**Kick-off: 24-port SAS HBA card**

Storage server builders need to connect more drives per server without giving up a second slot. We will make a PCIe 3.0 x8 host bus adapter with 24 SAS/SATA lanes. Plan for 50,000 a year.

**Fits**
- Low-profile PCIe card: board at most 167.65 x 68.9 mm, 1.57 mm thick; parts at most 14.47 mm above it and 2.67 mm below.
- Each card ships ready for full-height and low-profile slots, changed over with one screwdriver.
- Takes customers' internal Mini-SAS HD cables (SFF-8643), four lanes each.
- Firmware is written for one controller: 27 mm square, 2.9 mm high, 25 mm lid, about 13 W, 110 °C limit.

**Duty**
- Runs day and night for five years, with no maintenance.
- Server air: about 1 m/s, up to 55 °C, flowing from the card's inner end to the rear panel. Leave at least 400 mm² open for it at the rear, in either slot height.
- Slot power only: 2.1 A at 12 V.
- A 50 N tug on a cable must not loosen a connector.
- Technicians lean on whatever stands up from the card. Allow 20 N, and don't let it pry on the controller.
- Service staff must reach a serial console and force a firmware recovery without dismantling anything.
- At most 160 g, everything in the box included, because cards travel fitted in their servers.

**Cost**
Factory cost of 95 dollars, of which cooling and metalwork take no more than 6.

**Means**
We run our own board assembly, press-fit and test lines. Regular suppliers cover circuit boards, connectors, die casting, machining, extrusion, pressing, moulding, springs, die-cut parts, labels, plating and packaging.

# The design

**What the brief comes down to**

Twenty-four lanes at four per cable make six ports. The controller may run 55 °C above the hottest air, so at 13 W the whole path from chip to air may cost 55 / 13 = 4.2 K/W. Above the board there is 14.47 mm for everything, and the chip takes 2.9 mm of that.

Three mechanical loads matter: the cable tug, the hand on the card, and whatever clamps the cooler to the chip. The last one never goes away, and it passes through the solder balls.

**Six ports do not fit in a row**

The natural place for the ports is the inner end, facing away from the bracket. Ports sit at 12 mm pitch with bodies 9.1 mm wide, so six need 5 x 12 + 9.1 = 69.1 mm. The board is 68.9 mm high.

All six along the top edge would fit, but the two blocks take about 77 mm of that edge and 23.5 mm of height, just where the cooler needs its surface. I put four at the inner end and two on the top edge. The controller sits beside the four-port block, above the inner end of the edge fingers, centred 90.9 mm from the board's bracket end. The board comes out 155 mm long.

The price of this layout is that the four-port block stands upstream of the cooler, 4.1 mm from its end. Air reaches the fins over the block and through the gaps between its bodies.

**A long passive heat sink**

A fan would wear within five years of constant running, so the card relies on server air. A sink about 52 mm square over the chip would be simple. It would have roughly half the fin surface of one that runs on to the bracket, and it would leave the core converter's coil uncovered. So the sink is 118.3 mm long, with 15 fins along the airflow and about 200 cm² of fin surface.

Copper would spread heat better, but this shape has about 19 cm³ of metal. That is 170 g in copper, more than the whole card may weigh. In aluminium 6063 it is about 52 g. It also extrudes, which the 6-dollar limit favours over bonded or skived fins.

The fins are 8 mm high at 3.63 mm pitch. The gaps are 2.58 mm wide at the root, about three times as deep as wide, which an ordinary die can make. After sawing, one milling set-up cuts the bay for the two-port block, the room for the headers beside it, and the seats for springs and clips.

**Clamping without crushing the solder**

Rigid screws would turn every error in chip height into load on the balls. Four sprung push pins keep the force nearly constant. Each spring has 0.6 mm wire and is 5 mm across, with a rate of about 3.8 N/mm. Squeezed from 7.1 to 5 mm it gives 8 N, so the sink is pressed with 32 N. A height error of 0.2 mm changes that by about a tenth.

The pins snap in from above, so no backplate is needed. Their tips stand 2.6 mm below the board.

Between lid and sink lies a silicone pad, 0.5 mm thick and squeezed to 0.4. At 3 W/mK over 24 mm square it costs 0.0004 / (3 x 0.000576) = 0.23 K/W, or 3 K. The converter and its coil are lower than the chip, leaving gaps of 1.8 and 1.3 mm. A second pad there could prop the sink off the lid, so those gaps get dispensed gel, which flows.

**Stopping the long end from rocking**

The sink reaches 77 mm past the pad toward the bracket. If someone presses there, it pivots on the pad's edge. The springs resist with 16 N x 31.1 mm less 16 N x 7.1 mm, which is 384 N mm, so 5 N at the far end would rock it. The brief says 20 N.

Two more sprung pins at that end would pull the sink down where nothing supports it. Instead, two nylon clips take the sink's edges between jaws, with 0.4 mm of play each way. The sink follows the chip in normal use and meets a stop when pushed. The clips sit under the two bracket screws. Held by those alone, they would come loose at every bracket change, and 5 N would rock the sink again. So each clip also has a 2 x 4 thread-forming screw from behind, just clear of the bracket's tab. It bites 4 - 1.57 = 2.4 mm into the lower jaw; a 2 x 6 would run into the sink.

A 20 N push at the far end then puts (20 x 77 - 384) / 71 = 16 N on the two lower jaws. They stand solid on the board, with or without a bracket.

At the inlet end the overhang is only 16.9 mm, and tipping takes 384 / 16.9 = 23 N.

**Ports that survive a tug**

The receptacles are bought and have press-fit tails, so they go in after reflow. A 50 N pull acts about 6.6 mm above the board and tips the housing over its front edge, 2.1 mm ahead of the screws. With no help from the tails, each of the two screws sees 50 x 6.6 / 2.1 / 2 = 79 N. The tails are also the electrical joints and should not work under repeated tugs, so each block has two 2 x 6 thread-forming screws from behind.

**Two brackets from one idea**

The standard fixes the outlines and the 0.86 mm sheet. Both brackets are DC01 steel from progressive dies, nickel plated. Both have their screw tabs 53.9 mm apart, so the changeover is two screws. Plain sheet would give a #4-40 screw only 1.4 threads. An extruded collar brings that to 2.8.

Hexagonal vents 3.65 mm across flats leave 0.9 mm webs and open more of the sheet than round holes with the same webs. The full-height bracket has 43, the low-profile one 39.

**The board**

It is a ten-layer board with a standard x8 tongue. The key slot lies 59.05 mm from the bracket's outer face, and the finger edge is bevelled at 20 degrees. The console and recovery headers lie between the upper clip and the two-port block and face out over the board's top edge. A card in the next slot leaves 20.32 - 1.57 - 2.67 = 16.1 mm above the board, and an upright header with a 14 mm plug would take 16.5 mm before its wires even bend. The right-angle pins end level with the edge, so the same plug stands 8 mm past it, where fingers reach it.

**Order of assembly**

1. Reflow the small parts and controller, then solder the headers.
2. Press in both receptacles. Their pegs are longer than the tails and enter first. Screw them on from behind.
3. Stick the pad to the sink, dispense the gel, and lower the sink onto the chip.
4. Snap in the four pins with their springs.
5. Slide the clips onto the sink's edges, bring up the bracket, and drive both screws through clips and board into the tabs. These line up the clips; then drive the clips' own screws from behind.
6. Label the ports, test, and pack with the spare bracket.

**Check against the brief**

- **Board size:** met as drawn, 155 x 68.9 x 1.57 mm, within 167.65 x 68.9 mm. The height sits on its limit, so its tolerance must run downward only.
- **Height above:** met, 13.92 of 14.47 mm at the receptacle roofs.
- **Height below:** met at nominal size, 2.6 mm at the pin tips. Only 0.07 mm is left for the pins' moulding tolerance, so incoming pins must be gauged.
- **Both slot heights, one screwdriver:** met, the same two cross-recess screws hold either bracket.
- **Six SFF-8643 ports:** met, 4 + 2.
- **Slot power:** met in typical use only, 16.2 W / 12 V = 1.35 A of 2.1 A, which leaves 0.75 A for peaks. These must be measured with all 24 lanes busy.
- **Controller below 110 °C:** to be tested. I estimate 93 to 102 °C, the higher figure if the four-port block slows the air between the fins to 0.6 m/s.
- **Rear opening of 400 mm²:** met, about 496 mm² full-height and 450 mm² low-profile.
- **50 N tug:** to be tested, mainly the screws' hold in the plastic.
- **20 N hand load:** to be tested, with and without a bracket. The clips stop the long end and keep their own hold on the board, and the short end stays down by calculation while each spring gives at least 7.1 N.
- **Console and recovery access:** met, also with a card in the next slot, because both headers face out over the board's top edge.
- **Five years without maintenance:** to be tested. Nothing moves in use, but the nylon pins hold 8 N each beside a hot sink the whole time. Settling by 0.25 mm would bring that down to 7 N.
- **160 g:** not shown, about 145 g with the spare bracket. The copper in the ten layers, the board's small parts and any packing must still be added up, and fit in the other 15 g.
- **Cost:** not costed. The extruded sink and the push pins without a backplate serve it; the clips' own screws add two small parts. Quotes at 50,000 a year must settle both the 95 and the 6 dollars.

The main open point is that the four-port block shades the fins. At 0.6 m/s the air between them would alone warm by some 65 K on 13 W, past the 55 K allowed. My estimate needs air over and under the sink too; its share must be worked out before release, and if it falls short, the block must move away from the fins, for which the board may grow by 12.65 mm.

design.py (build123d, millimetres) builds the pieces and their assembly, and ends with product, the parts list, where each made piece names the folder of its shop programs. Its other words: bodies: what moves as one, the first standing still; joins: how the copies of a body hold; flexible: thin and springy; order: each copy with the way it comes from, and how far; show: about six seconds of the product at work; stands: false if it is held, hung or bolted down; mounted: what a wall, door or bench holds; beside: lies by the product; part_of: the larger machine; yearly: how many are made in a year; spec: the ratings, loads, sizes and flows of such a product; tools: tool points with their payload.

FILE: design.py
"""24-port SAS host bus adapter: a low-profile PCIe x8 card with its spare bracket."""
from math import atan2, cos, degrees, radians, sin, tan

from build123d import *


# Board, PCIe low-profile card: x from the bracket end, y from the finger tips, z from the underside
BOARD_L, BOARD_H, BOARD_T, BOARD_R = 155, 68.9, 1.57, 1.2
FOOT_Y, FOOT_L, WAIST_Y = 4.5, 14.5, 12.75
GUARD_X, GUARD_L = 33.35, 8  # the tab that keeps it out of a PCI slot
TONGUE_X, TONGUE_L, TONGUE_CHAMFER = 45, 51.3, 0.5  # PCIe x8 edge connector
KEY_X, KEY_W, KEY_H = 57.15, 1.9, 8.4
BEVEL, BEVEL_DEPTH = 20, 1.3
HOLE_D = 3.2
SCREW_X, SCREW_Y, SCREW_SPAN = 7.5, 9.5, 53.9
SCREWS = [(SCREW_X, SCREW_Y), (SCREW_X, SCREW_Y + SCREW_SPAN)]
CHIP_X, CHIP_Y, PIN_DX, PIN_DY = 90.9, 39, 38.2, 24
PINS = [(CHIP_X + i * PIN_DX / 2, CHIP_Y + j * PIN_DY / 2) for j in (-1, 1) for i in (-1, 1)]

# Pin headers, 2.54 pitch; each row is its middle, turn, pins and pitch
HEADER_P, HEADER_PIN, HEADER_OUT, HEADER_TAIL, HEADER_HOLE = 2.54, 0.64, 6, 3, 1
HEADER_BORE = 0.62  # grips the pins
HEADER_BACK, HEADER_RISE = 1.5, 1.5  # from the tails to the bar, and from the board to the pins' middle, so that a plug clears it
DEBUG = ((17, 58.8), 0, 4, HEADER_P)
RECOVERY = ((25.4, 58.8), 0, 2, HEADER_P)
EMPTY = [((128.3, 66.5), 0, 4, HEADER_P), ((137.5, 66.5), 0, 2, HEADER_P), ((58.1, 48.4), -90, 2, 2 * HEADER_P)]
KEYING_HOLE = (127, 64.5)

# Controller and thermal pad
CHIP_W, CHIP_H, BALL_H, SUBSTRATE_T, LID_W = 27, 2.9, 0.5, 1.1, 25
PAD_W, PAD_T, PAD_R, PAD_SQUEEZE = 24, 0.5, 1, 0.1

# Core converter and its coil, and the gel between them and the sink
CONVERTER_AT, CONVERTER_SIZE, CONVERTER_H = (48.9, 26), (5, 7), 1.5
COIL_AT, COIL_W, COIL_H = (57.5, 27.75), 8, 2

# Heat sink, in the board's x and y
SINK_X0, SINK_X1, BASE_T = 1.5, 119.8, 2
FINS, FIN_Y, FIN_PITCH, FIN_H = 15, 15, 3.63, 8
FIN_TIP, FIN_ROOT = 0.75, 1.05
FIN_YS = [FIN_Y + i * FIN_PITCH for i in range(FINS)]
SINK_Y0, SINK_Y1 = FIN_YS[0] - FIN_ROOT / 2, FIN_YS[-1] + FIN_ROOT / 2
BAY_X0, BAY_X1, BAY_Y = 27, 63.8, 42.3  # cut-out for the two-port receptacle
WING_Y, LAND_X = 59.2, 12.6  # the sink's back edge at the bracket end, and the lands for the clips
CLIP_GAP = SINK_Y0 - SCREW_Y
LAND_Y = SCREW_Y + SCREW_SPAN - CLIP_GAP
LAND_EDGES = (FIN_YS[1] - FIN_ROOT, FIN_YS[10] + FIN_ROOT)
INSIDE_R = 2.2  # inside corners of the cut-outs
SEAT_D, SEAT_DEPTH, LANE_BACK, LANE_W, LANE_R = 11.2, 0.15, 4.4, 13.2, 3.3
LANES = [(PINS[1], FIN_YS[3], 1), (PINS[2], FIN_YS[10], -1), (PINS[3], FIN_YS[10], 1)]  # seats that open to an end
SINK_GAP = CHIP_H + PAD_T - PAD_SQUEEZE
SINK_Z = BOARD_T + SINK_GAP
SEAT_Z = SINK_Z + BASE_T - SEAT_DEPTH

# Push pins and springs
HEAD_D, HEAD_H, SHANK_D = 5, 2.5, 3
NECK_D, NECK_H = 3.85, 1  # grips the spring's end coil
BARB_D, BARB_W, BARB_TIP_D, BARB_L, BARB_LAND = 3.9, 1.6, 1.4, 2.6, 0.3
SPLIT_W, SPLIT_L, SPLIT_END_W, SPLIT_TAPER, BRIDGE_T = 1.8, 8.7, 0.8, 1.5, 0.4
SPRING_D, SPRING_WIRE, SPRING_L = 5, 0.6, 5
SPRING_FREE, SPRING_COILS = 7.1, 3.5  # 8 N each

# Clips and screws
CLIP_W, CLIP_H, CLIP_REACH, CLIP_BACK, EYE_T, NOSE_R, DRAFT = 6.4, 7.8, 8, 3.1, 2.4, 2, 1
THROAT_PLAY, THROAT_R, LEAD_L, LEAD_H = 0.25, 0.3, 1, 0.5  # throat and lead-in
CLIP_HOLD_Y, CLIP_HOLD_L = 6, 4  # each clip's own screw, from behind, clear of the bracket's tab
CLIP_HOLDS = [(SCREW_X, SCREW_Y + CLIP_HOLD_Y), (SCREW_X, SCREW_Y + SCREW_SPAN - CLIP_HOLD_Y)]
JAW_PLAY = 0.4  # each way, so that the sink follows the chip
THROAT_Y, JAW_Z0, JAW_Z1 = CLIP_GAP - THROAT_PLAY, SINK_GAP - JAW_PLAY, SEAT_Z - BOARD_T + JAW_PLAY
SCREW_D, SCREW_PITCH, SCREW_L, SCREW_HEAD_D, SCREW_HEAD_H = 2.845, 0.635, 6.35, 5.5, 2  # #4-40 x 1/4 pan head

# Mini-SAS HD receptacles, SFF-8643: origin at the middle of the mouth, which faces +x
QUAD_AT, DUAL_AT = ((147.4, 39.9), 0, 4), ((42.7, 67.4), 90, 2)
PORT_PITCH, PORT_L, BODY_W, BODY_H = 12, 23.5, 9.1, 12.28
ROOF_H, ROOF_T, ROOF_L, QUAD_W, DUAL_W = 13.92, 2.2, 11, 48.8, 26.4
POST_L, POST_W, POST_OUT = 4.5, 2, 0.45
WINDOW_X, WINDOW_L, WINDOW_W, POCKET_X, POCKET_L = -1.6, 1.4, 4.2, -8.5, 2.8
NOSE_L, NOSE_Z, NOSE_H = 6.5, 2.4, 8.4
LATCH_ROOM, LATCH_LEAD = 1.7, 0.4  # over the nose, for the plug's shell and latch
SLOT_W, SLOT_H, SLOT_L, SLOT_ZS, CONTACT_PITCH = 7.9, 1.2, 6, (4.35, 8.85), 0.75
TAIL_T, TAIL_WIDTHS = 0.2, ((0, 0.28), (0.35, 0.45), (0.65, 0.45), (1.25, 0.12))  # depth and width from root to point
TAIL_EYE = ((0.05, 0.06), (0.35, 0.22), (0.65, 0.22), (0.95, 0.06))
TAIL_HOLE, TAIL_X, TAIL_ROW, TAIL_STAGGER = 0.37, -10, 3.6, 1.2
PEG_X, PEG_D, PEG_L, PEG_HOLE = -7.6, 1.2, 2, 1.3  # one under each port; it enters before the tails
BOSS_X, BOSS_D, BOSS_H, BOSS_PILOT, BOSS_DEPTH = -8.6, 4, 6, 1.6, 5.2
BOSSES = [(BOSS_X, -PORT_PITCH), (BOSS_X, PORT_PITCH)]
HOLD_D, HOLD_L, HOLD_HEAD_D, HOLD_HEAD_H, HOLD_HOLE = 2, 6, 3.8, 1.6, 2.2  # thread-forming screws from behind
QUAD_POCKET, DUAL_POCKET, RAMP_L, RAMP_H = (10.5, 1.3), (9.1, 0.7), 3, 0.5
CATCH_WIDTHS, SEAM = ((0, 8), (3.2, 6.2), (5.6, 6)), 0.15  # from the rear face forward
RIB_L, RIB_OUT, RIB_H, RIB_ZS, SLIT_L, SLIT_W = 10, 0.4, 0.8, (7, 9.5), 0.5, 3.4
LATCH_L, LATCH_STEPS = 7.1, ((7.3, 0.3), (5.4, 0.6))
RETAINER_L, RETAINER_T, STUD_W, STUD_SPAN = 3.2, 0.25, 1.3, 5.1
LABEL_L, LABEL_W, LABEL_T, LABEL_R, LABEL_X = 10, 4.2, 0.1, 0.9, -16.8

# PCIe brackets: x across from the tabs' seat, y as on the board, z outward from the inner face
SHEET, BEND_R, CORNER_R, RELIEF, RELIEF_PAST, RELIEF_R = 0.86, 0.5, 0.5, 1.2, 0.48, 0.45
KEY_TO_FACE, BRACKET_W, FAR = 59.05, 18.42, 17.15
NEAR, MIDDLE, INNER_X = FAR - BRACKET_W, FAR - BRACKET_W / 2, KEY_X - KEY_TO_FACE + SHEET
BLADE_W, BLADE_R, TIP_L, TIP_ANGLE = 10.19, 1.91, 5.07, 5
TAB_L, TAB_R, COLLAR_H, LIP_H = 12.57, 1.27, 0.9, 3.8  # sheet and collar give the screw 2.8 threads
CHASSIS_SLOT = 4.42
VENT_AF, VENT_PITCH = 3.65, 4.55
VENT_ROW = VENT_PITCH * cos(radians(30))
FULL_L, FULL_TOP, FULL_BLADE, FULL_FLANGE, FULL_TAB_W = 120.02, 104.86, 7.27, 11.43, 7.4
FULL_SHIFT, FULL_EAR, EAR_L, EAR_SLOPE, SHOULDER_L = 2.54, 3.17, 2.92, 1.64, 3.94
FULL_SLOT_Z, FULL_LIP, FULL_VENT_Y = 5.08, (1.8, 98.6), 38.3
POINT_X, POINT_GAP, POINT_L, POINT_SLANT, POINT_ANGLE = 4.7, 3.05, 3.81, 30, 15  # earthing points beside the flange's notch
POINT_NOTCH = 4.6  # runs on past the points as a bend relief
LOW_L, LOW_TOP, LOW_BLADE, LOW_FLANGE, LOW_TAB_W = 79.2, 68.5, 7.74, 11.84, 6.35
LOW_FLANGE_X, LOW_FLANGE_W, LOW_SLOT_Z, LOW_HOLE = 1, 18.59, 6.35, (4, 8.57)
LOW_LIP, LOW_FOOT_VENT_Y = (13.2, 60.7), 1
LOW_VENT_Y = 40.2

BOARD_Z = FULL_EAR - NEAR
SPARE_AT, SPARE_TURN, SPARE_TILT = (101.4, 98.6), 91.6, degrees(atan2(TAB_L - LIP_H, FAR))

LOW, HIGH = (Align.CENTER, Align.CENTER, Align.MIN), (Align.CENTER, Align.CENTER, Align.MAX)


def outline(corners):
    """A face from corners (x, y, radius)."""
    with BuildSketch() as face:
        Polygon(*[c[:2] for c in corners], align=None)
        for x, y, radius in corners:
            if radius:
                fillet(face.vertices().sort_by_distance((x, y, 0))[0], radius)
    return face.sketch


def span(x0, x1, y0, y1, radius=0):
    return outline([(x0, y0, radius), (x1, y0, radius), (x1, y1, radius), (x0, y1, radius)])


def row(count, pitch):
    return [(i - (count - 1) / 2) * pitch for i in range(count)]


def symmetric(widths):
    """A face that hangs from the origin, from its (depth, width) at each step."""
    return outline([(side * width / 2, -depth, 0) for side in (-1, 1) for depth, width in widths[::-side]])


def on_board(at, turn, points):
    return [tuple((Location(at, turn) * Pos(p)).position)[:2] for p in points]


def header_holes(at, turn, pins, pitch):
    return on_board(at, turn, [(x, 0) for x in row(pins, pitch)])


def tails(ports):
    """Press-fit tails, port by port, in rows A to D of nine; every third one, a ground, stands forward."""
    return [(TAIL_X - r * TAIL_ROW + (0, -TAIL_STAGGER, TAIL_STAGGER)[k % 3], y + dy)
            for y in row(ports, PORT_PITCH) for r in range(4) for k, dy in enumerate(row(9, CONTACT_PITCH))]


def pegs(ports):
    return [(PEG_X, y) for y in row(ports, PORT_PITCH)]


def board_outline():
    r, c, end, notch = BOARD_R, TONGUE_CHAMFER, TONGUE_X + TONGUE_L, GUARD_X + GUARD_L
    notch_r, key0, key1 = (TONGUE_X - notch) / 2 - 0.1, KEY_X - KEY_W / 2, KEY_X + KEY_W / 2
    return outline([
        (0, FOOT_Y, r), (FOOT_L, FOOT_Y, r), (FOOT_L, WAIST_Y, r), (GUARD_X, WAIST_Y, r), (GUARD_X, FOOT_Y, r),
        (notch, FOOT_Y, r), (notch, WAIST_Y, notch_r), (TONGUE_X, WAIST_Y, notch_r), (TONGUE_X, c, 0), (TONGUE_X + c, 0, 0),
        (key0 - c, 0, 0), (key0, c, 0), (key0, KEY_H, 0.9), (key1, KEY_H, 0.9), (key1, c, 0), (key1 + c, 0, 0),
        (end - c, 0, 0), (end, c, 0), (end, WAIST_Y, r), (BOARD_L, WAIST_Y, r), (BOARD_L, BOARD_H, r), (0, BOARD_H, r)])


def make_board():
    with BuildPart() as board:
        with BuildSketch():
            add(board_outline())
            with Locations(CLIP_HOLDS):
                Circle(HOLD_HOLE / 2, mode=Mode.SUBTRACT)
            with Locations(SCREWS + PINS):
                Circle(HOLE_D / 2, mode=Mode.SUBTRACT)
            with Locations(KEYING_HOLE, *[p for header in (DEBUG, RECOVERY, *EMPTY) for p in header_holes(*header)]):
                Circle(HEADER_HOLE / 2, mode=Mode.SUBTRACT)
            for at, turn, ports in (QUAD_AT, DUAL_AT):
                for points, hole in ((tails(ports), TAIL_HOLE), (pegs(ports), PEG_HOLE), (BOSSES, HOLD_HOLE)):
                    with Locations(on_board(at, turn, points)):
                        Circle(hole / 2, mode=Mode.SUBTRACT)
        extrude(amount=BOARD_T)
        with BuildSketch(Plane.YZ.offset(TONGUE_X)):  # lead-in of the fingers
            for z, drop in ((0, 1), (BOARD_T, -1)):
                Polygon((0, z), (BEVEL_DEPTH, z), (0, z + drop * BEVEL_DEPTH * tan(radians(BEVEL))), align=None)
        extrude(amount=TONGUE_L, dir=(1, 0, 0), mode=Mode.SUBTRACT)
    return board.part


def make_controller():
    with BuildPart() as chip:
        Box(CHIP_W - 1, CHIP_W - 1, BALL_H, align=LOW)
        with Locations((0, 0, BALL_H)):
            Box(CHIP_W, CHIP_W, SUBSTRATE_T, align=LOW)
        Box(LID_W, LID_W, CHIP_H, align=LOW)
    return chip.part


def make_thermal_pad():
    with BuildPart() as pad:
        with BuildSketch():
            RectangleRounded(PAD_W, PAD_W, PAD_R)
        extrude(amount=PAD_T)
    return pad.part


def make_gap_filler():
    """Gel as the sink spreads it, in the board's x and y; it flows, and so doesn't prop the sink."""
    with BuildPart() as gel:
        with BuildSketch(Plane.XY.offset(SINK_GAP)):
            with Locations(CONVERTER_AT):
                RectangleRounded(*CONVERTER_SIZE, PAD_R)
        extrude(amount=CONVERTER_H - SINK_GAP)
        with BuildSketch(Plane.XY.offset(SINK_GAP)):
            with Locations(COIL_AT):
                RectangleRounded(COIL_W, COIL_W, PAD_R)
            add(span(CONVERTER_AT[0], COIL_AT[0], CONVERTER_AT[1], COIL_AT[1]))
        extrude(amount=COIL_H - SINK_GAP)
    return gel.part


def sink_section():
    """The extruded profile in y and z: a base with tapered fins."""
    fin = [(FIN_ROOT / 2, BASE_T), (FIN_TIP / 2, BASE_T + FIN_H), (-FIN_TIP / 2, BASE_T + FIN_H), (-FIN_ROOT / 2, BASE_T)]
    return [(SINK_Y0, 0), (SINK_Y1, 0)] + [(y + dy, z) for y in reversed(FIN_YS) for dy, z in fin]


def make_heat_sink():
    r, out = INSIDE_R, 5
    with BuildPart() as sink:
        with BuildSketch(Plane.YZ.offset(SINK_X0)):
            Polygon(*sink_section(), align=None)
        extrude(amount=SINK_X1 - SINK_X0)
        with BuildSketch():  # cut-outs for the upper clip, the headers and the two-port receptacle
            add(span(-out, LAND_X, LAND_Y, SINK_Y1 + out, r))
            add(span(-out, BAY_X1, WING_Y, SINK_Y1 + out))
            add(span(BAY_X0, BAY_X1, BAY_Y, SINK_Y1 + out, r))
        extrude(amount=BASE_T + FIN_H, mode=Mode.SUBTRACT)
        with BuildSketch(Plane.XY.offset(BASE_T - SEAT_DEPTH)):  # fin-free seats for springs and clips
            with Locations(PINS):
                Circle(SEAT_D / 2)
            for (x, _), y, way in LANES:
                add(span(*sorted((x - way * LANE_BACK, x + way * (SEAT_D + out))), y - LANE_W / 2, y + LANE_W / 2, LANE_R))
            add(span(-out, LAND_X, SINK_Y0 - out, LAND_EDGES[0], r))
            add(span(-out, LAND_X, LAND_EDGES[1], LAND_Y + out, r))
        extrude(amount=FIN_H + SEAT_DEPTH, mode=Mode.SUBTRACT)
        with Locations(PINS):
            Hole(HOLE_D / 2)
    return sink.part


def make_push_pin():
    """Origin under the head; the barbs bear on the board's underside. The legs join at the tip, so the spring's pull spreads them."""
    grip = SEAT_Z + SPRING_L
    with BuildPart() as pin:
        with BuildSketch(Plane.XZ):
            add(outline([(0, -grip - BARB_L, 0), (BARB_TIP_D / 2, -grip - BARB_L, 0), (BARB_D / 2, -grip - BARB_LAND, 0), (BARB_D / 2, -grip, 0),
                         (SHANK_D / 2, -grip, 0), (SHANK_D / 2, -NECK_H, 0), (NECK_D / 2, -NECK_H, 0), (NECK_D / 2, 0, 0),
                         (HEAD_D / 2, 0, 0), (HEAD_D / 2, HEAD_H, 0.5), (0, HEAD_H, 0)]))
        revolve(axis=Axis.Z)
        with BuildSketch(Plane.XZ) as split:
            with Locations((0, BRIDGE_T + SPLIT_L - grip - BARB_L)):
                add(symmetric(((0, SPLIT_W), (SPLIT_L - SPLIT_TAPER, SPLIT_W), (SPLIT_L, SPLIT_END_W))))
            fillet(split.vertices(), 0.4)
        extrude(amount=BARB_D, both=True, mode=Mode.SUBTRACT)
        with Locations((0, 0, -grip - BARB_L)):
            with GridLocations(0, BARB_D + BARB_W, 1, 2):  # flats, so that the closed barb passes the hole
                Box(BARB_D, BARB_D, BARB_L, align=LOW, mode=Mode.SUBTRACT)
    return pin.part


def make_spring():
    with BuildPart() as spring:
        Cylinder(SPRING_D / 2, SPRING_L, align=LOW)
        Hole(SPRING_D / 2 - SPRING_WIRE)
    return spring.part


def jaw_gap(end):
    """The room between a clip's jaws in y and z, flared at its mouth."""
    lower = [(THROAT_Y, JAW_Z0, THROAT_R), (CLIP_REACH - LEAD_L, JAW_Z0, 0), (CLIP_REACH, JAW_Z0 - LEAD_H, 0), (end, JAW_Z0 - LEAD_H, 0)]
    return outline(lower + [(y, JAW_Z0 + JAW_Z1 - z, radius) for y, z, radius in reversed(lower)])


def make_clip():
    """A screw eye on the board; its two jaws, toward +y, take the edge of the sink's base."""
    w = CLIP_W / 2
    with BuildPart() as clip:
        with BuildSketch():
            Circle(w)
            add(span(-w, w, 0, THROAT_Y))
        extrude(amount=EYE_T, taper=DRAFT)
        with BuildPart() as post:
            with BuildSketch():
                add(span(-w, w, CLIP_BACK, CLIP_REACH))
            extrude(amount=CLIP_H, taper=DRAFT)
            fillet([e for e in post.edges() if e.length > CLIP_H and e.center().Y > THROAT_Y], NOSE_R)
            fillet(post.edges().group_by(Axis.Z)[-1], 0.6)
        Hole(HOLE_D / 2)
        with BuildSketch(Plane.YZ):
            add(jaw_gap(CLIP_REACH + 1))
        extrude(amount=w, both=True, mode=Mode.SUBTRACT)
        with Locations((0, CLIP_HOLD_Y)):  # pilot for the clip's own screw, through the lower jaw
            Cylinder(BOSS_PILOT / 2, JAW_Z0, align=LOW, mode=Mode.SUBTRACT)
    return clip.part


def pan_head(d, length, head_d, head_h):
    with BuildPart() as screw:
        Cylinder(head_d / 2, head_h, align=LOW)
        fillet(screw.edges().sort_by(Axis.Z)[-1], 0.65 * head_h)
        Cylinder(d / 2, length, align=HIGH)
        chamfer(screw.edges().sort_by(Axis.Z)[0], 0.3)
        for plane in (Plane.XZ, Plane.YZ):  # cross recess
            with BuildSketch(plane):
                with Locations((0, head_h)):
                    add(symmetric(((0, 0.55 * head_d), (0.8 * head_h, 1))))
            extrude(amount=d / 10, both=True, mode=Mode.SUBTRACT)
    return screw.part


def make_screw():
    return pan_head(SCREW_D, SCREW_L, SCREW_HEAD_D, SCREW_HEAD_H)


def make_receptacle_screw():
    return pan_head(HOLD_D, HOLD_L, HOLD_HEAD_D, HOLD_HEAD_H)


def make_clip_screw():
    return pan_head(HOLD_D, CLIP_HOLD_L, HOLD_HEAD_D, HOLD_HEAD_H)


def make_header_pins(pins):
    """Right-angle pins: origin on the board at the middle of the row of tails; they point toward +y."""
    reach = HEADER_BACK + HEADER_P + HEADER_OUT
    with BuildPart() as strip:
        with Locations([(x, 0, -HEADER_TAIL) for x in row(pins, HEADER_P)]):
            Box(HEADER_PIN, HEADER_PIN, HEADER_TAIL + HEADER_RISE + HEADER_PIN / 2, align=LOW)
        with Locations([(x, (reach - HEADER_PIN / 2) / 2, HEADER_RISE) for x in row(pins, HEADER_P)]):
            Box(HEADER_PIN, reach + HEADER_PIN / 2, HEADER_PIN)
    return strip.part


def make_header_bar(pins):
    with BuildPart() as bar:
        with BuildSketch():
            with GridLocations(HEADER_P, 0, pins, 1):
                add(outline([(x * HEADER_P / 2, y * HEADER_P / 2, 0.4) for x, y in ((-1, -1), (1, -1), (1, 1), (-1, 1))]))
                Rectangle(HEADER_BORE, HEADER_BORE, mode=Mode.SUBTRACT)
        extrude(amount=HEADER_P)
    return bar.part

def receptacle(ports, width, pocket_w, pocket_depth):
    """Contact bodies under one latch roof on two posts; each nose has two slots for a plug's paddle cards."""
    ys = row(ports, PORT_PITCH)
    with BuildPart() as housing:
        with Locations([(0, y) for y in ys]):
            with Locations((-(PORT_L + NOSE_L) / 2, 0)):
                Box(PORT_L - NOSE_L, BODY_W, BODY_H, align=LOW)
            with Locations((-NOSE_L / 2, 0, NOSE_Z)):
                Box(NOSE_L, BODY_W, NOSE_H, align=LOW)
            with Locations([(-SLOT_L / 2, 0, z) for z in SLOT_ZS]):
                Box(SLOT_L, SLOT_W, SLOT_H, mode=Mode.SUBTRACT)
        with Locations((-ROOF_L / 2, 0, ROOF_H)):
            Box(ROOF_L, width, ROOF_T, align=HIGH)
        with Locations([(POST_L / 2 - ROOF_L, y) for y in row(2, width + 2 * POST_OUT - POST_W)]):
            Box(POST_L, POST_W, ROOF_H, align=LOW)
        chamfer([e for e in housing.edges().filter_by(Axis.Z) if abs(e.center().Y) > width / 2 + POST_OUT / 2], POST_OUT - 0.05)
        with BuildSketch(Plane.XZ):  # latch lanes under the roof
            z = NOSE_Z + NOSE_H
            Polygon((-NOSE_L, z), (0, z), (0, z + LATCH_ROOM + LATCH_LEAD), (-LATCH_LEAD, z + LATCH_ROOM), (-NOSE_L, z + LATCH_ROOM), align=None)
        lane = extrude(amount=BODY_W / 2, both=True, mode=Mode.PRIVATE)
        with Locations([(0, y) for y in ys]):
            add(lane, mode=Mode.SUBTRACT)
        with Locations(BOSSES):
            Cylinder(BOSS_D / 2, BOSS_H, align=LOW)
            Cylinder(BOSS_PILOT / 2, BOSS_DEPTH, align=LOW, mode=Mode.SUBTRACT)
        with Locations(pegs(ports)):
            Cylinder(PEG_D / 2, PEG_L, align=HIGH)
        chamfer(housing.edges().group_by(Axis.Z)[0], PEG_D / 4)
        with Locations([(0, y, ROOF_H) for y in ys]):
            with Locations((WINDOW_X, 0)):
                Box(WINDOW_L, WINDOW_W, ROOF_T, align=HIGH, mode=Mode.SUBTRACT)
            with Locations((POCKET_X, 0)):
                Box(POCKET_L, pocket_w, pocket_depth, align=HIGH, mode=Mode.SUBTRACT)
    return housing.part


def make_quad_receptacle():
    ys = row(4, PORT_PITCH)
    with BuildPart() as quad:
        add(receptacle(4, QUAD_W, *QUAD_POCKET))
        chamfer(quad.edges().filter_by(Axis.Y).group_by(Axis.X)[0].group_by(Axis.Z)[-1], 0.7)
        with BuildSketch(Plane.XZ):  # the roof's sloping front
            Polygon((0, ROOF_H), (-RAMP_L, ROOF_H), (0, ROOF_H - RAMP_H), align=None)
        extrude(amount=QUAD_W / 2, both=True, mode=Mode.SUBTRACT)
        with BuildSketch(Plane.XY.offset(BODY_H)):  # the seam round each wafer stack's catch
            with Locations([Location((-PORT_L, y), 90) for y in ys]):
                add(offset(symmetric(CATCH_WIDTHS), SEAM, kind=Kind.INTERSECTION, mode=Mode.PRIVATE))
                add(symmetric(CATCH_WIDTHS), mode=Mode.SUBTRACT)
        extrude(amount=-SEAM, mode=Mode.SUBTRACT)
        with Locations([(RIB_L / 2 - PORT_L, y, z) for y in ys for z in RIB_ZS]):
            Box(RIB_L, BODY_W + 2 * RIB_OUT, RIB_H)
    return quad.part


def make_dual_receptacle():
    ys = row(2, PORT_PITCH)
    with BuildPart() as dual:
        add(receptacle(2, DUAL_W, *DUAL_POCKET))
        with Locations([(-LATCH_L / 2, y, ROOF_H) for y in ys]):  # stepped lanes over the latch windows
            for width, depth in LATCH_STEPS:
                Box(LATCH_L, width, depth, align=HIGH, mode=Mode.SUBTRACT)
        with Locations([(-ROOF_L - SLIT_L / 2, y, BODY_H) for y in ys]):  # slits behind the roof
            Box(SLIT_L, SLIT_W, SLIT_L, align=HIGH, mode=Mode.SUBTRACT)
        for y in ys:
            add(Pos(-PORT_L, y) * make_retainer(), mode=Mode.SUBTRACT)
    return dual.part


def make_retainer():
    """The metal angle behind each body of the two-port receptacle, hooked over two studs."""
    t = RETAINER_T
    with BuildPart() as retainer:
        with BuildSketch(Plane.XZ):
            add(outline([(-t, NOSE_Z, 0), (0, NOSE_Z, 0), (0, BODY_H - t, 0), (RETAINER_L, BODY_H - t, 0), (RETAINER_L, BODY_H, 0), (-t, BODY_H, t)]))
        extrude(amount=BODY_W / 2, both=True)
        with Locations([(RETAINER_L / 2, y, BODY_H) for y in row(2, STUD_SPAN)]):
            Box(STUD_W, STUD_W, t, align=HIGH, mode=Mode.SUBTRACT)
    return retainer.part


def make_tails(ports):
    """Compliant pins: point and root pass the plated hole freely, and the eye between them closes in it."""
    with BuildPart() as blade:
        with BuildSketch(Plane.XZ):
            add(symmetric(TAIL_WIDTHS))
            add(symmetric(TAIL_EYE), mode=Mode.SUBTRACT)
        extrude(amount=TAIL_T / 2, both=True)
    with BuildPart() as pins:
        with Locations(tails(ports)):
            add(blade.part)
    return pins.part


def make_label():
    with BuildPart() as label:
        with BuildSketch():
            RectangleRounded(LABEL_L, LABEL_W, LABEL_R)
        extrude(amount=LABEL_T)
    return label.part


def sheet(corners, vents=(), holes=(), collars=(), folds=()):
    """One face of a bracket with the faces that fold from it: (root, heading, angle, face)."""
    with BuildPart() as metal:
        with BuildSketch():
            add(outline(corners))
            for at in vents:
                with Locations(at):
                    RegularPolygon(VENT_AF / 2, 6, major_radius=False, mode=Mode.SUBTRACT)
            for at in holes:
                with Locations(at):
                    Circle(HOLE_D / 2, mode=Mode.SUBTRACT)
        extrude(amount=SHEET)
        for at in collars:  # extruded and tapped #4-40
            with Locations(at):
                Cylinder(SCREW_D / 2 + SHEET / 2, SHEET + COLLAR_H, align=LOW)
                Hole(SCREW_D / 2)
        for root, heading, angle, face in folds:
            add(Location(root, heading) * folded(sheet(**face), angle))
    return metal.part


def folded(leg, angle):
    """A leg that runs along +y, turned up (+) or down (-) at the end of its bend."""
    axis = Axis((0, 0, SHEET + BEND_R), (1, 0, 0)) if angle > 0 else Axis((0, 0, -BEND_R), (-1, 0, 0))
    with BuildPart() as flange:
        revolve(leg.faces().sort_by(Axis.Y)[0], axis, abs(angle))
        add(leg.rotate(axis, abs(angle)))
    return flange.part


def strip(width, length, radius):
    return [(-width / 2, 0, 0), (width / 2, 0, 0), (width / 2, length, radius), (-width / 2, length, radius)]


def relieved(edge, root, y0, y1):
    """The corners of an edge from y0 to y1 that folds at root, with a relief at each end."""
    way, r = (1 if y1 > y0 else -1), RELIEF_R
    floor = root - way * RELIEF_PAST
    before, after = y0 - way * RELIEF, y1 + way * RELIEF
    return [(edge, before, r), (floor, before, r), (floor, y0, r), (root, y0, 0), (root, y1, 0), (floor, y1, r), (floor, after, r), (edge, after, r)]


def bracket(top, length, blade, tab_w, lip, head, flange, vents, shared=0):
    """Blade, lip, flange and two screw tabs; the head takes the place of the first `shared` corners of the upper tab."""
    tip, lip_x, r = top - length, FAR - SHEET - BEND_R, CORNER_R
    neck, shoulder = tip + blade, tip + blade + (BRACKET_W - BLADE_W) / 2
    left, right = MIDDLE - BLADE_W / 2, MIDDLE + BLADE_W / 2
    tabs = [c for _, y in reversed(SCREWS) for c in relieved(NEAR, BEND_R, y + tab_w / 2, y - tab_w / 2)]
    tab = dict(corners=strip(tab_w, TAB_L - SHEET - BEND_R, TAB_R), collars=[(0, SCREW_X - INNER_X - BEND_R)])
    return dict(
        corners=[(left, tip + TIP_L, 0), (right, tip + TIP_L, 0), (right, neck, r), (FAR, shoulder, r), *relieved(FAR, lip_x, *lip),
                 *head, *tabs[shared:], (NEAR, shoulder, r), (left, neck, r)],
        vents=vents,
        folds=[((0, top - BEND_R), 0, 90, flange),
               ((MIDDLE, tip + TIP_L), 180, -TIP_ANGLE, dict(corners=strip(BLADE_W, TIP_L - 0.1, BLADE_R))),
               ((lip_x, sum(lip) / 2), -90, -90, dict(corners=strip(lip[1] - lip[0], LIP_H - SHEET - BEND_R, 1))),
               *[((BEND_R, y), 90, -90, tab) for _, y in SCREWS]])


def honeycomb(y, outer, inner):
    return [(MIDDLE + k * VENT_ROW, y + dy) for k in (-1, 0, 1) for dy in row(outer if k else inner, VENT_PITCH)]


def chassis_slot(mouth, centre, z):
    """The corners of the slot for the chassis screw, 6-32, from the side of the bend outward."""
    half = CHASSIS_SLOT / 2
    end, y = centre + (half if centre > mouth else -half), z - BEND_R
    return [(mouth, y - half, CORNER_R), (end, y - half, half - 0.01), (end, y + half, half - 0.01), (mouth, y + half, 1)]


def full_bracket():
    x0, x1, y, r, end = NEAR - FULL_EAR, FAR - FULL_SHIFT, FULL_TOP, CORNER_R, FULL_FLANGE - SHEET - BEND_R
    head = [(FAR, y - SHOULDER_L, r), (x1, y - SHOULDER_L + FULL_SHIFT, r), (x1, y - BEND_R, 0), (x0, y - BEND_R, 0),
            (x0, y - EAR_L, 1), (NEAR - EAR_SLOPE, y - EAR_L, r), (NEAR, y - EAR_L - EAR_SLOPE, r)]
    slant, root, floor, (a, b) = radians(POINT_SLANT), end - POINT_L, end - POINT_NOTCH, [POINT_X + dx for dx in row(2, POINT_GAP)]
    back, crease = POINT_L * tan(slant), POINT_L / cos(slant)
    point = lambda way: dict(corners=[(0, 0, 0), (way * crease, 0, 0), (way * POINT_L * cos(slant), POINT_L * sin(slant), 0)][::way])
    flange = dict(
        corners=[(x0, 0, 0), (x1, 0, 0), (x1, end, 1), (b + back, end, 0), (b, root, 0), (b, floor, r), (a, floor, r), (a, root, 0),
                 (a - back, end, 0), (x0, end, 1), *reversed(chassis_slot(x0, NEAR, FULL_SLOT_Z))],
        folds=[((a, root), POINT_SLANT - 90, POINT_ANGLE, point(-1)), ((b, root), 90 - POINT_SLANT, POINT_ANGLE, point(1))])
    return bracket(y, FULL_L, FULL_BLADE, FULL_TAB_W, FULL_LIP, head, flange, honeycomb(FULL_VENT_Y, 14, 15))


def low_bracket():
    x0, x1, y, r, end = LOW_FLANGE_X, LOW_FLANGE_X + LOW_FLANGE_W, LOW_TOP, CORNER_R, LOW_FLANGE - SHEET - BEND_R
    head = [(FAR, y - BEND_R, 0), (x0, y - BEND_R, 0), (x0, SCREWS[1][1] + LOW_TAB_W / 2, 0)]
    flange = dict(corners=[(x0, 0, 0), (FAR, 0, 0), (FAR, 1, r), (x1, 1, 1), *chassis_slot(x1, FAR, LOW_SLOT_Z), (x1, end, 1), (x0, end, 1)],
                  holes=[(LOW_HOLE[0], LOW_HOLE[1] - BEND_R)])
    vents = honeycomb(LOW_VENT_Y, 12, 11) + honeycomb(LOW_FOOT_VENT_Y, 1, 2)
    return bracket(y, LOW_L, LOW_BLADE, LOW_TAB_W, LOW_LIP, head, flange, vents, shared=3)


def make_full_bracket():
    return sheet(**full_bracket())


def make_low_bracket():
    return sheet(**low_bracket())


if __name__ == "__main__":
    card = Pos(0, 0, BOARD_Z)
    top = card * Pos(0, 0, BOARD_T)
    quad, dual, debug, recovery = (top * Location(*part[:2]) for part in (QUAD_AT, DUAL_AT, DEBUG, RECOVERY))
    ports = [block * Pos(0, y) for block, count in ((quad, 4), (dual, 2)) for y in row(count, PORT_PITCH)]
    spare = Location(SPARE_AT, SPARE_TURN) * Rot(Y=SPARE_TILT) * Pos(0, 0, TAB_L - SHEET)
    lying = Pos(0, HEADER_BACK, HEADER_RISE) * Rot(X=-90)  # turns a header's bar toward the board's top edge
    pin, spring, clip, screw, label, retainer = make_push_pin(), make_spring(), make_clip(), make_screw(), make_label(), make_retainer()
    assembly = Compound(children=[
        card * make_board(),  # Board-1
        top * Pos(CHIP_X, CHIP_Y) * make_controller(),  # Controller-1
        top * Pos(CHIP_X, CHIP_Y, CHIP_H) * make_thermal_pad(),  # Thermal pad-1
        top * make_gap_filler(),  # Gap filler-1
        card * Pos(0, 0, SINK_Z) * make_heat_sink(),  # Heat sink-1
        *[card * Pos(x, y, SEAT_Z) * spring for x, y in PINS],  # Spring
        *[card * Pos(x, y, SEAT_Z + SPRING_L) * pin for x, y in PINS],  # Push pin
        *[top * Location(at, turn) * clip for at, turn in zip(SCREWS, (0, 180))],  # Clip
        *[top * Pos(x, y, EYE_T) * screw for x, y in SCREWS],  # Screw
        *[top * Pos(x, y, -BOARD_T) * Rot(X=180) * make_clip_screw() for x, y in CLIP_HOLDS],  # Clip screw
        quad * make_quad_receptacle(),  # Four-port receptacle-1
        quad * make_tails(4),  # Four-port contacts-1
        dual * make_dual_receptacle(),  # Two-port receptacle-1
        dual * make_tails(2),  # Two-port contacts-1
        *[block * Pos(x, y, -BOARD_T) * Rot(X=180) * make_receptacle_screw() for block in (quad, dual) for x, y in BOSSES],  # Receptacle screw
        *[port * Pos(-PORT_L, 0) * retainer for port in ports[4:]],  # Retainer
        *[port * Pos(LABEL_X, 0, BODY_H) * label for port in ports],  # Port label
        debug * lying * make_header_bar(4),  # Debug header-1
        debug * make_header_pins(4),  # Debug header pins-1
        recovery * lying * make_header_bar(2),  # Recovery header-1
        recovery * make_header_pins(2),  # Recovery header pins-1
        card * Pos(INNER_X, 0) * Rot(Y=-90) * make_full_bracket(),  # Full-height bracket-1
        spare * make_low_bracket(),  # Low-profile bracket-1
    ])


def copies(name, count):
    return [f"{name}-{i + 1}" for i in range(count)]


QUAD_NAME, DUAL_NAME = (f"Mini-SAS HD receptacle SFF-8643, {n} ports, right-angle, press-fit" for n in (4, 2))
DEBUG_NAME, RECOVERY_NAME = (f"right-angle {n}-way header with chamfered cells, 2.54 pitch" for n in (4, 2))
UP, DOWN = [0, 0, 1], [0, 0, -1]
SPRUNG_PINS = list(zip(copies("Spring", 4), copies("Push pin", 4)))
product = {
    "name": "24-port SAS host bus adapter",
    "yearly": 50000,
    "pieces": {
        "Board": {"folder": "board", "material": "FR4", "finish": "#0d4a32 plastic"},  # low-loss laminate under solder mask
        "Heat sink": {"folder": "heat_sink", "material": "aluminium 6063-T6", "finish": "#c4a48c anodised aluminium"},
        "Thermal pad": {"folder": "thermal_pad", "material": "silicone", "finish": "grey rubber"},  # ceramic-filled, 3 W/mK
        "Spring": {"folder": "spring", "material": "stainless steel 304", "finish": "stainless steel"},
        "Clip": {"folder": "clip", "material": "PA6-GF30 V0", "finish": "black plastic"},
        "Port label": {"folder": "port_label", "material": "PET", "finish": "white plastic"},
        "Full-height bracket": {"folder": "full_bracket", "material": "steel DC01", "finish": "nickel"},
        "Low-profile bracket": {"folder": "low_bracket", "material": "steel DC01", "finish": "nickel"},
        "Controller": {"bought": "SAS-3 controller chip, 24 lanes, BGA-676 27 x 27, 13 W", "material": "copper", "finish": "nickel", "grams": 8},
        "Push pin": {"bought": "heat sink push pin 3 x 12, arrowhead with closed tip, heat-stabilised nylon", "material": "PA6", "finish": "black plastic", "grams": 0.2, "flexible": True},  # only its legs flex
        "Screw": {"bought": "pan head screw #4-40 x 1/4, cross recess, nylon locking patch", "material": "steel", "finish": "zinc steel", "grams": 0.6,
                  "threads": [{"male": True, "d": SCREW_D, "pitch": SCREW_PITCH, "from": [0, 0, 0], "to": [0, 0, -SCREW_L]}]},
        "Gap filler": {"bought": "thermal gel, dispensed, 3.5 W/mK", "material": "silicone", "finish": "grey rubber", "grams": 0.5},
        "Receptacle screw": {"bought": "TAPPING 2x6"},
        "Clip screw": {"bought": "TAPPING 2x4"},
        "Four-port receptacle": {"bought": QUAD_NAME, "material": "LCP, glass-filled, V0", "finish": "black plastic", "grams": 17},
        "Four-port contacts": {"bought": QUAD_NAME, "material": "phosphor bronze", "finish": "tin", "grams": 0.07},
        "Two-port receptacle": {"bought": DUAL_NAME, "material": "LCP, glass-filled, V0", "finish": "#2a2d33 plastic", "grams": 8.5},
        "Two-port contacts": {"bought": DUAL_NAME, "material": "phosphor bronze", "finish": "tin", "grams": 0.035},
        "Retainer": {"bought": DUAL_NAME, "material": "stainless steel", "finish": "stainless steel", "grams": 0.25},
        "Debug header": {"bought": DEBUG_NAME, "material": "PBT-GF30", "finish": "black plastic", "grams": 0.08},
        "Debug header pins": {"bought": DEBUG_NAME, "material": "brass", "finish": "gold", "grams": 0.2},
        "Recovery header": {"bought": RECOVERY_NAME, "material": "PBT-GF30", "finish": "black plastic", "grams": 0.04},
        "Recovery header pins": {"bought": RECOVERY_NAME, "material": "brass", "finish": "gold", "grams": 0.1}},
    "bodies": {"card": ["Board-1"]},
    "joins": [
        ["Controller-1", "Board-1", "solder"], ["Debug header pins-1", "Board-1", "solder"], ["Recovery header pins-1", "Board-1", "solder"],
        ["Four-port contacts-1", "Board-1", "press"], ["Two-port contacts-1", "Board-1", "press"],
        ["Thermal pad-1", "Heat sink-1", "glue"],  # by its own tack until the springs press it
        ["Gap filler-1", "Heat sink-1", "glue"],
        *[[spring, pin, "press"] for spring, pin in SPRUNG_PINS],
        ["Debug header pins-1", "Debug header-1", "press"], ["Recovery header pins-1", "Recovery header-1", "press"],
        *[[pin, "Board-1", "snap"] for pin in copies("Push pin", 4)],
        *[[label, "Four-port receptacle-1" if i < 4 else "Two-port receptacle-1", "glue"] for i, label in enumerate(copies("Port label", 6))]],
    "order": [
        {"put": ["Board-1"]},
        {"put": ["Controller-1"], "from": UP, "travel": 10},
        {"put": ["Debug header-1", "Debug header pins-1"], "from": UP, "travel": 10},
        {"put": ["Recovery header-1", "Recovery header pins-1"], "from": UP, "travel": 10},
        {"put": ["Four-port receptacle-1", "Four-port contacts-1"], "from": UP, "travel": 15},
        {"put": ["Two-port receptacle-1", "Two-port contacts-1", *copies("Retainer", 2)], "from": UP, "travel": 15},
        {"put": copies("Receptacle screw", 4), "from": DOWN, "travel": 10},
        {"group": "cooler", "steps": [{"put": ["Heat sink-1"]}, {"put": ["Thermal pad-1", "Gap filler-1"], "from": DOWN, "travel": 10}]},
        {"put": ["@cooler"], "from": UP, "travel": 20},
        *[step for spring, pin in SPRUNG_PINS for step in (
            {"group": f"sprung {pin}", "steps": [{"put": [pin]}, {"put": [spring], "from": DOWN, "travel": 20}]},
            {"put": [f"@sprung {pin}"], "from": UP, "travel": 20})],
        {"put": ["Clip-1"], "from": [0, -1, 0], "travel": 15},
        {"put": ["Clip-2"], "from": [0, 1, 0], "travel": 15},
        {"put": ["Full-height bracket-1"], "from": [-1, 0, 0], "travel": 20},
        {"put": copies("Screw", 2), "from": UP, "travel": 15},
        {"put": copies("Clip screw", 2), "from": DOWN, "travel": 10},
        {"put": copies("Port label", 6), "from": UP, "travel": 10},
        {"put": ["Low-profile bracket-1"], "from": UP, "travel": 20}],
    "show": [{"light": True, "seconds": 1}, {"light": False, "seconds": 1}] * 3,
    "stands": False, "mounted": ["Full-height bracket-1"], "beside": ["Low-profile bracket-1"], "part_of": "server",
    "spec": {
        "mates": [["Board-1", "PCIe card"], ["Full-height bracket-1", "PCIe bracket"], ["Low-profile bracket-1", "PCIe bracket"],
                  ["Four-port receptacle-1", "Mini-SAS HD SFF-8643"], ["Two-port receptacle-1", "Mini-SAS HD SFF-8643"]],
        # power off, cables unlatched and the chassis's own screw out; two hands take the board's edges and the bracket
        "swap": {"pull": [0, 1, 0], "grip": "Board-1", "tools": True},
        "air": {"in": [1, 0, 0], "watts": 16.2, "rise": 15, "m_s": 1.02, "inlet": 55},
        "volts": 12, "watts": 16.2, "grams": 145}}
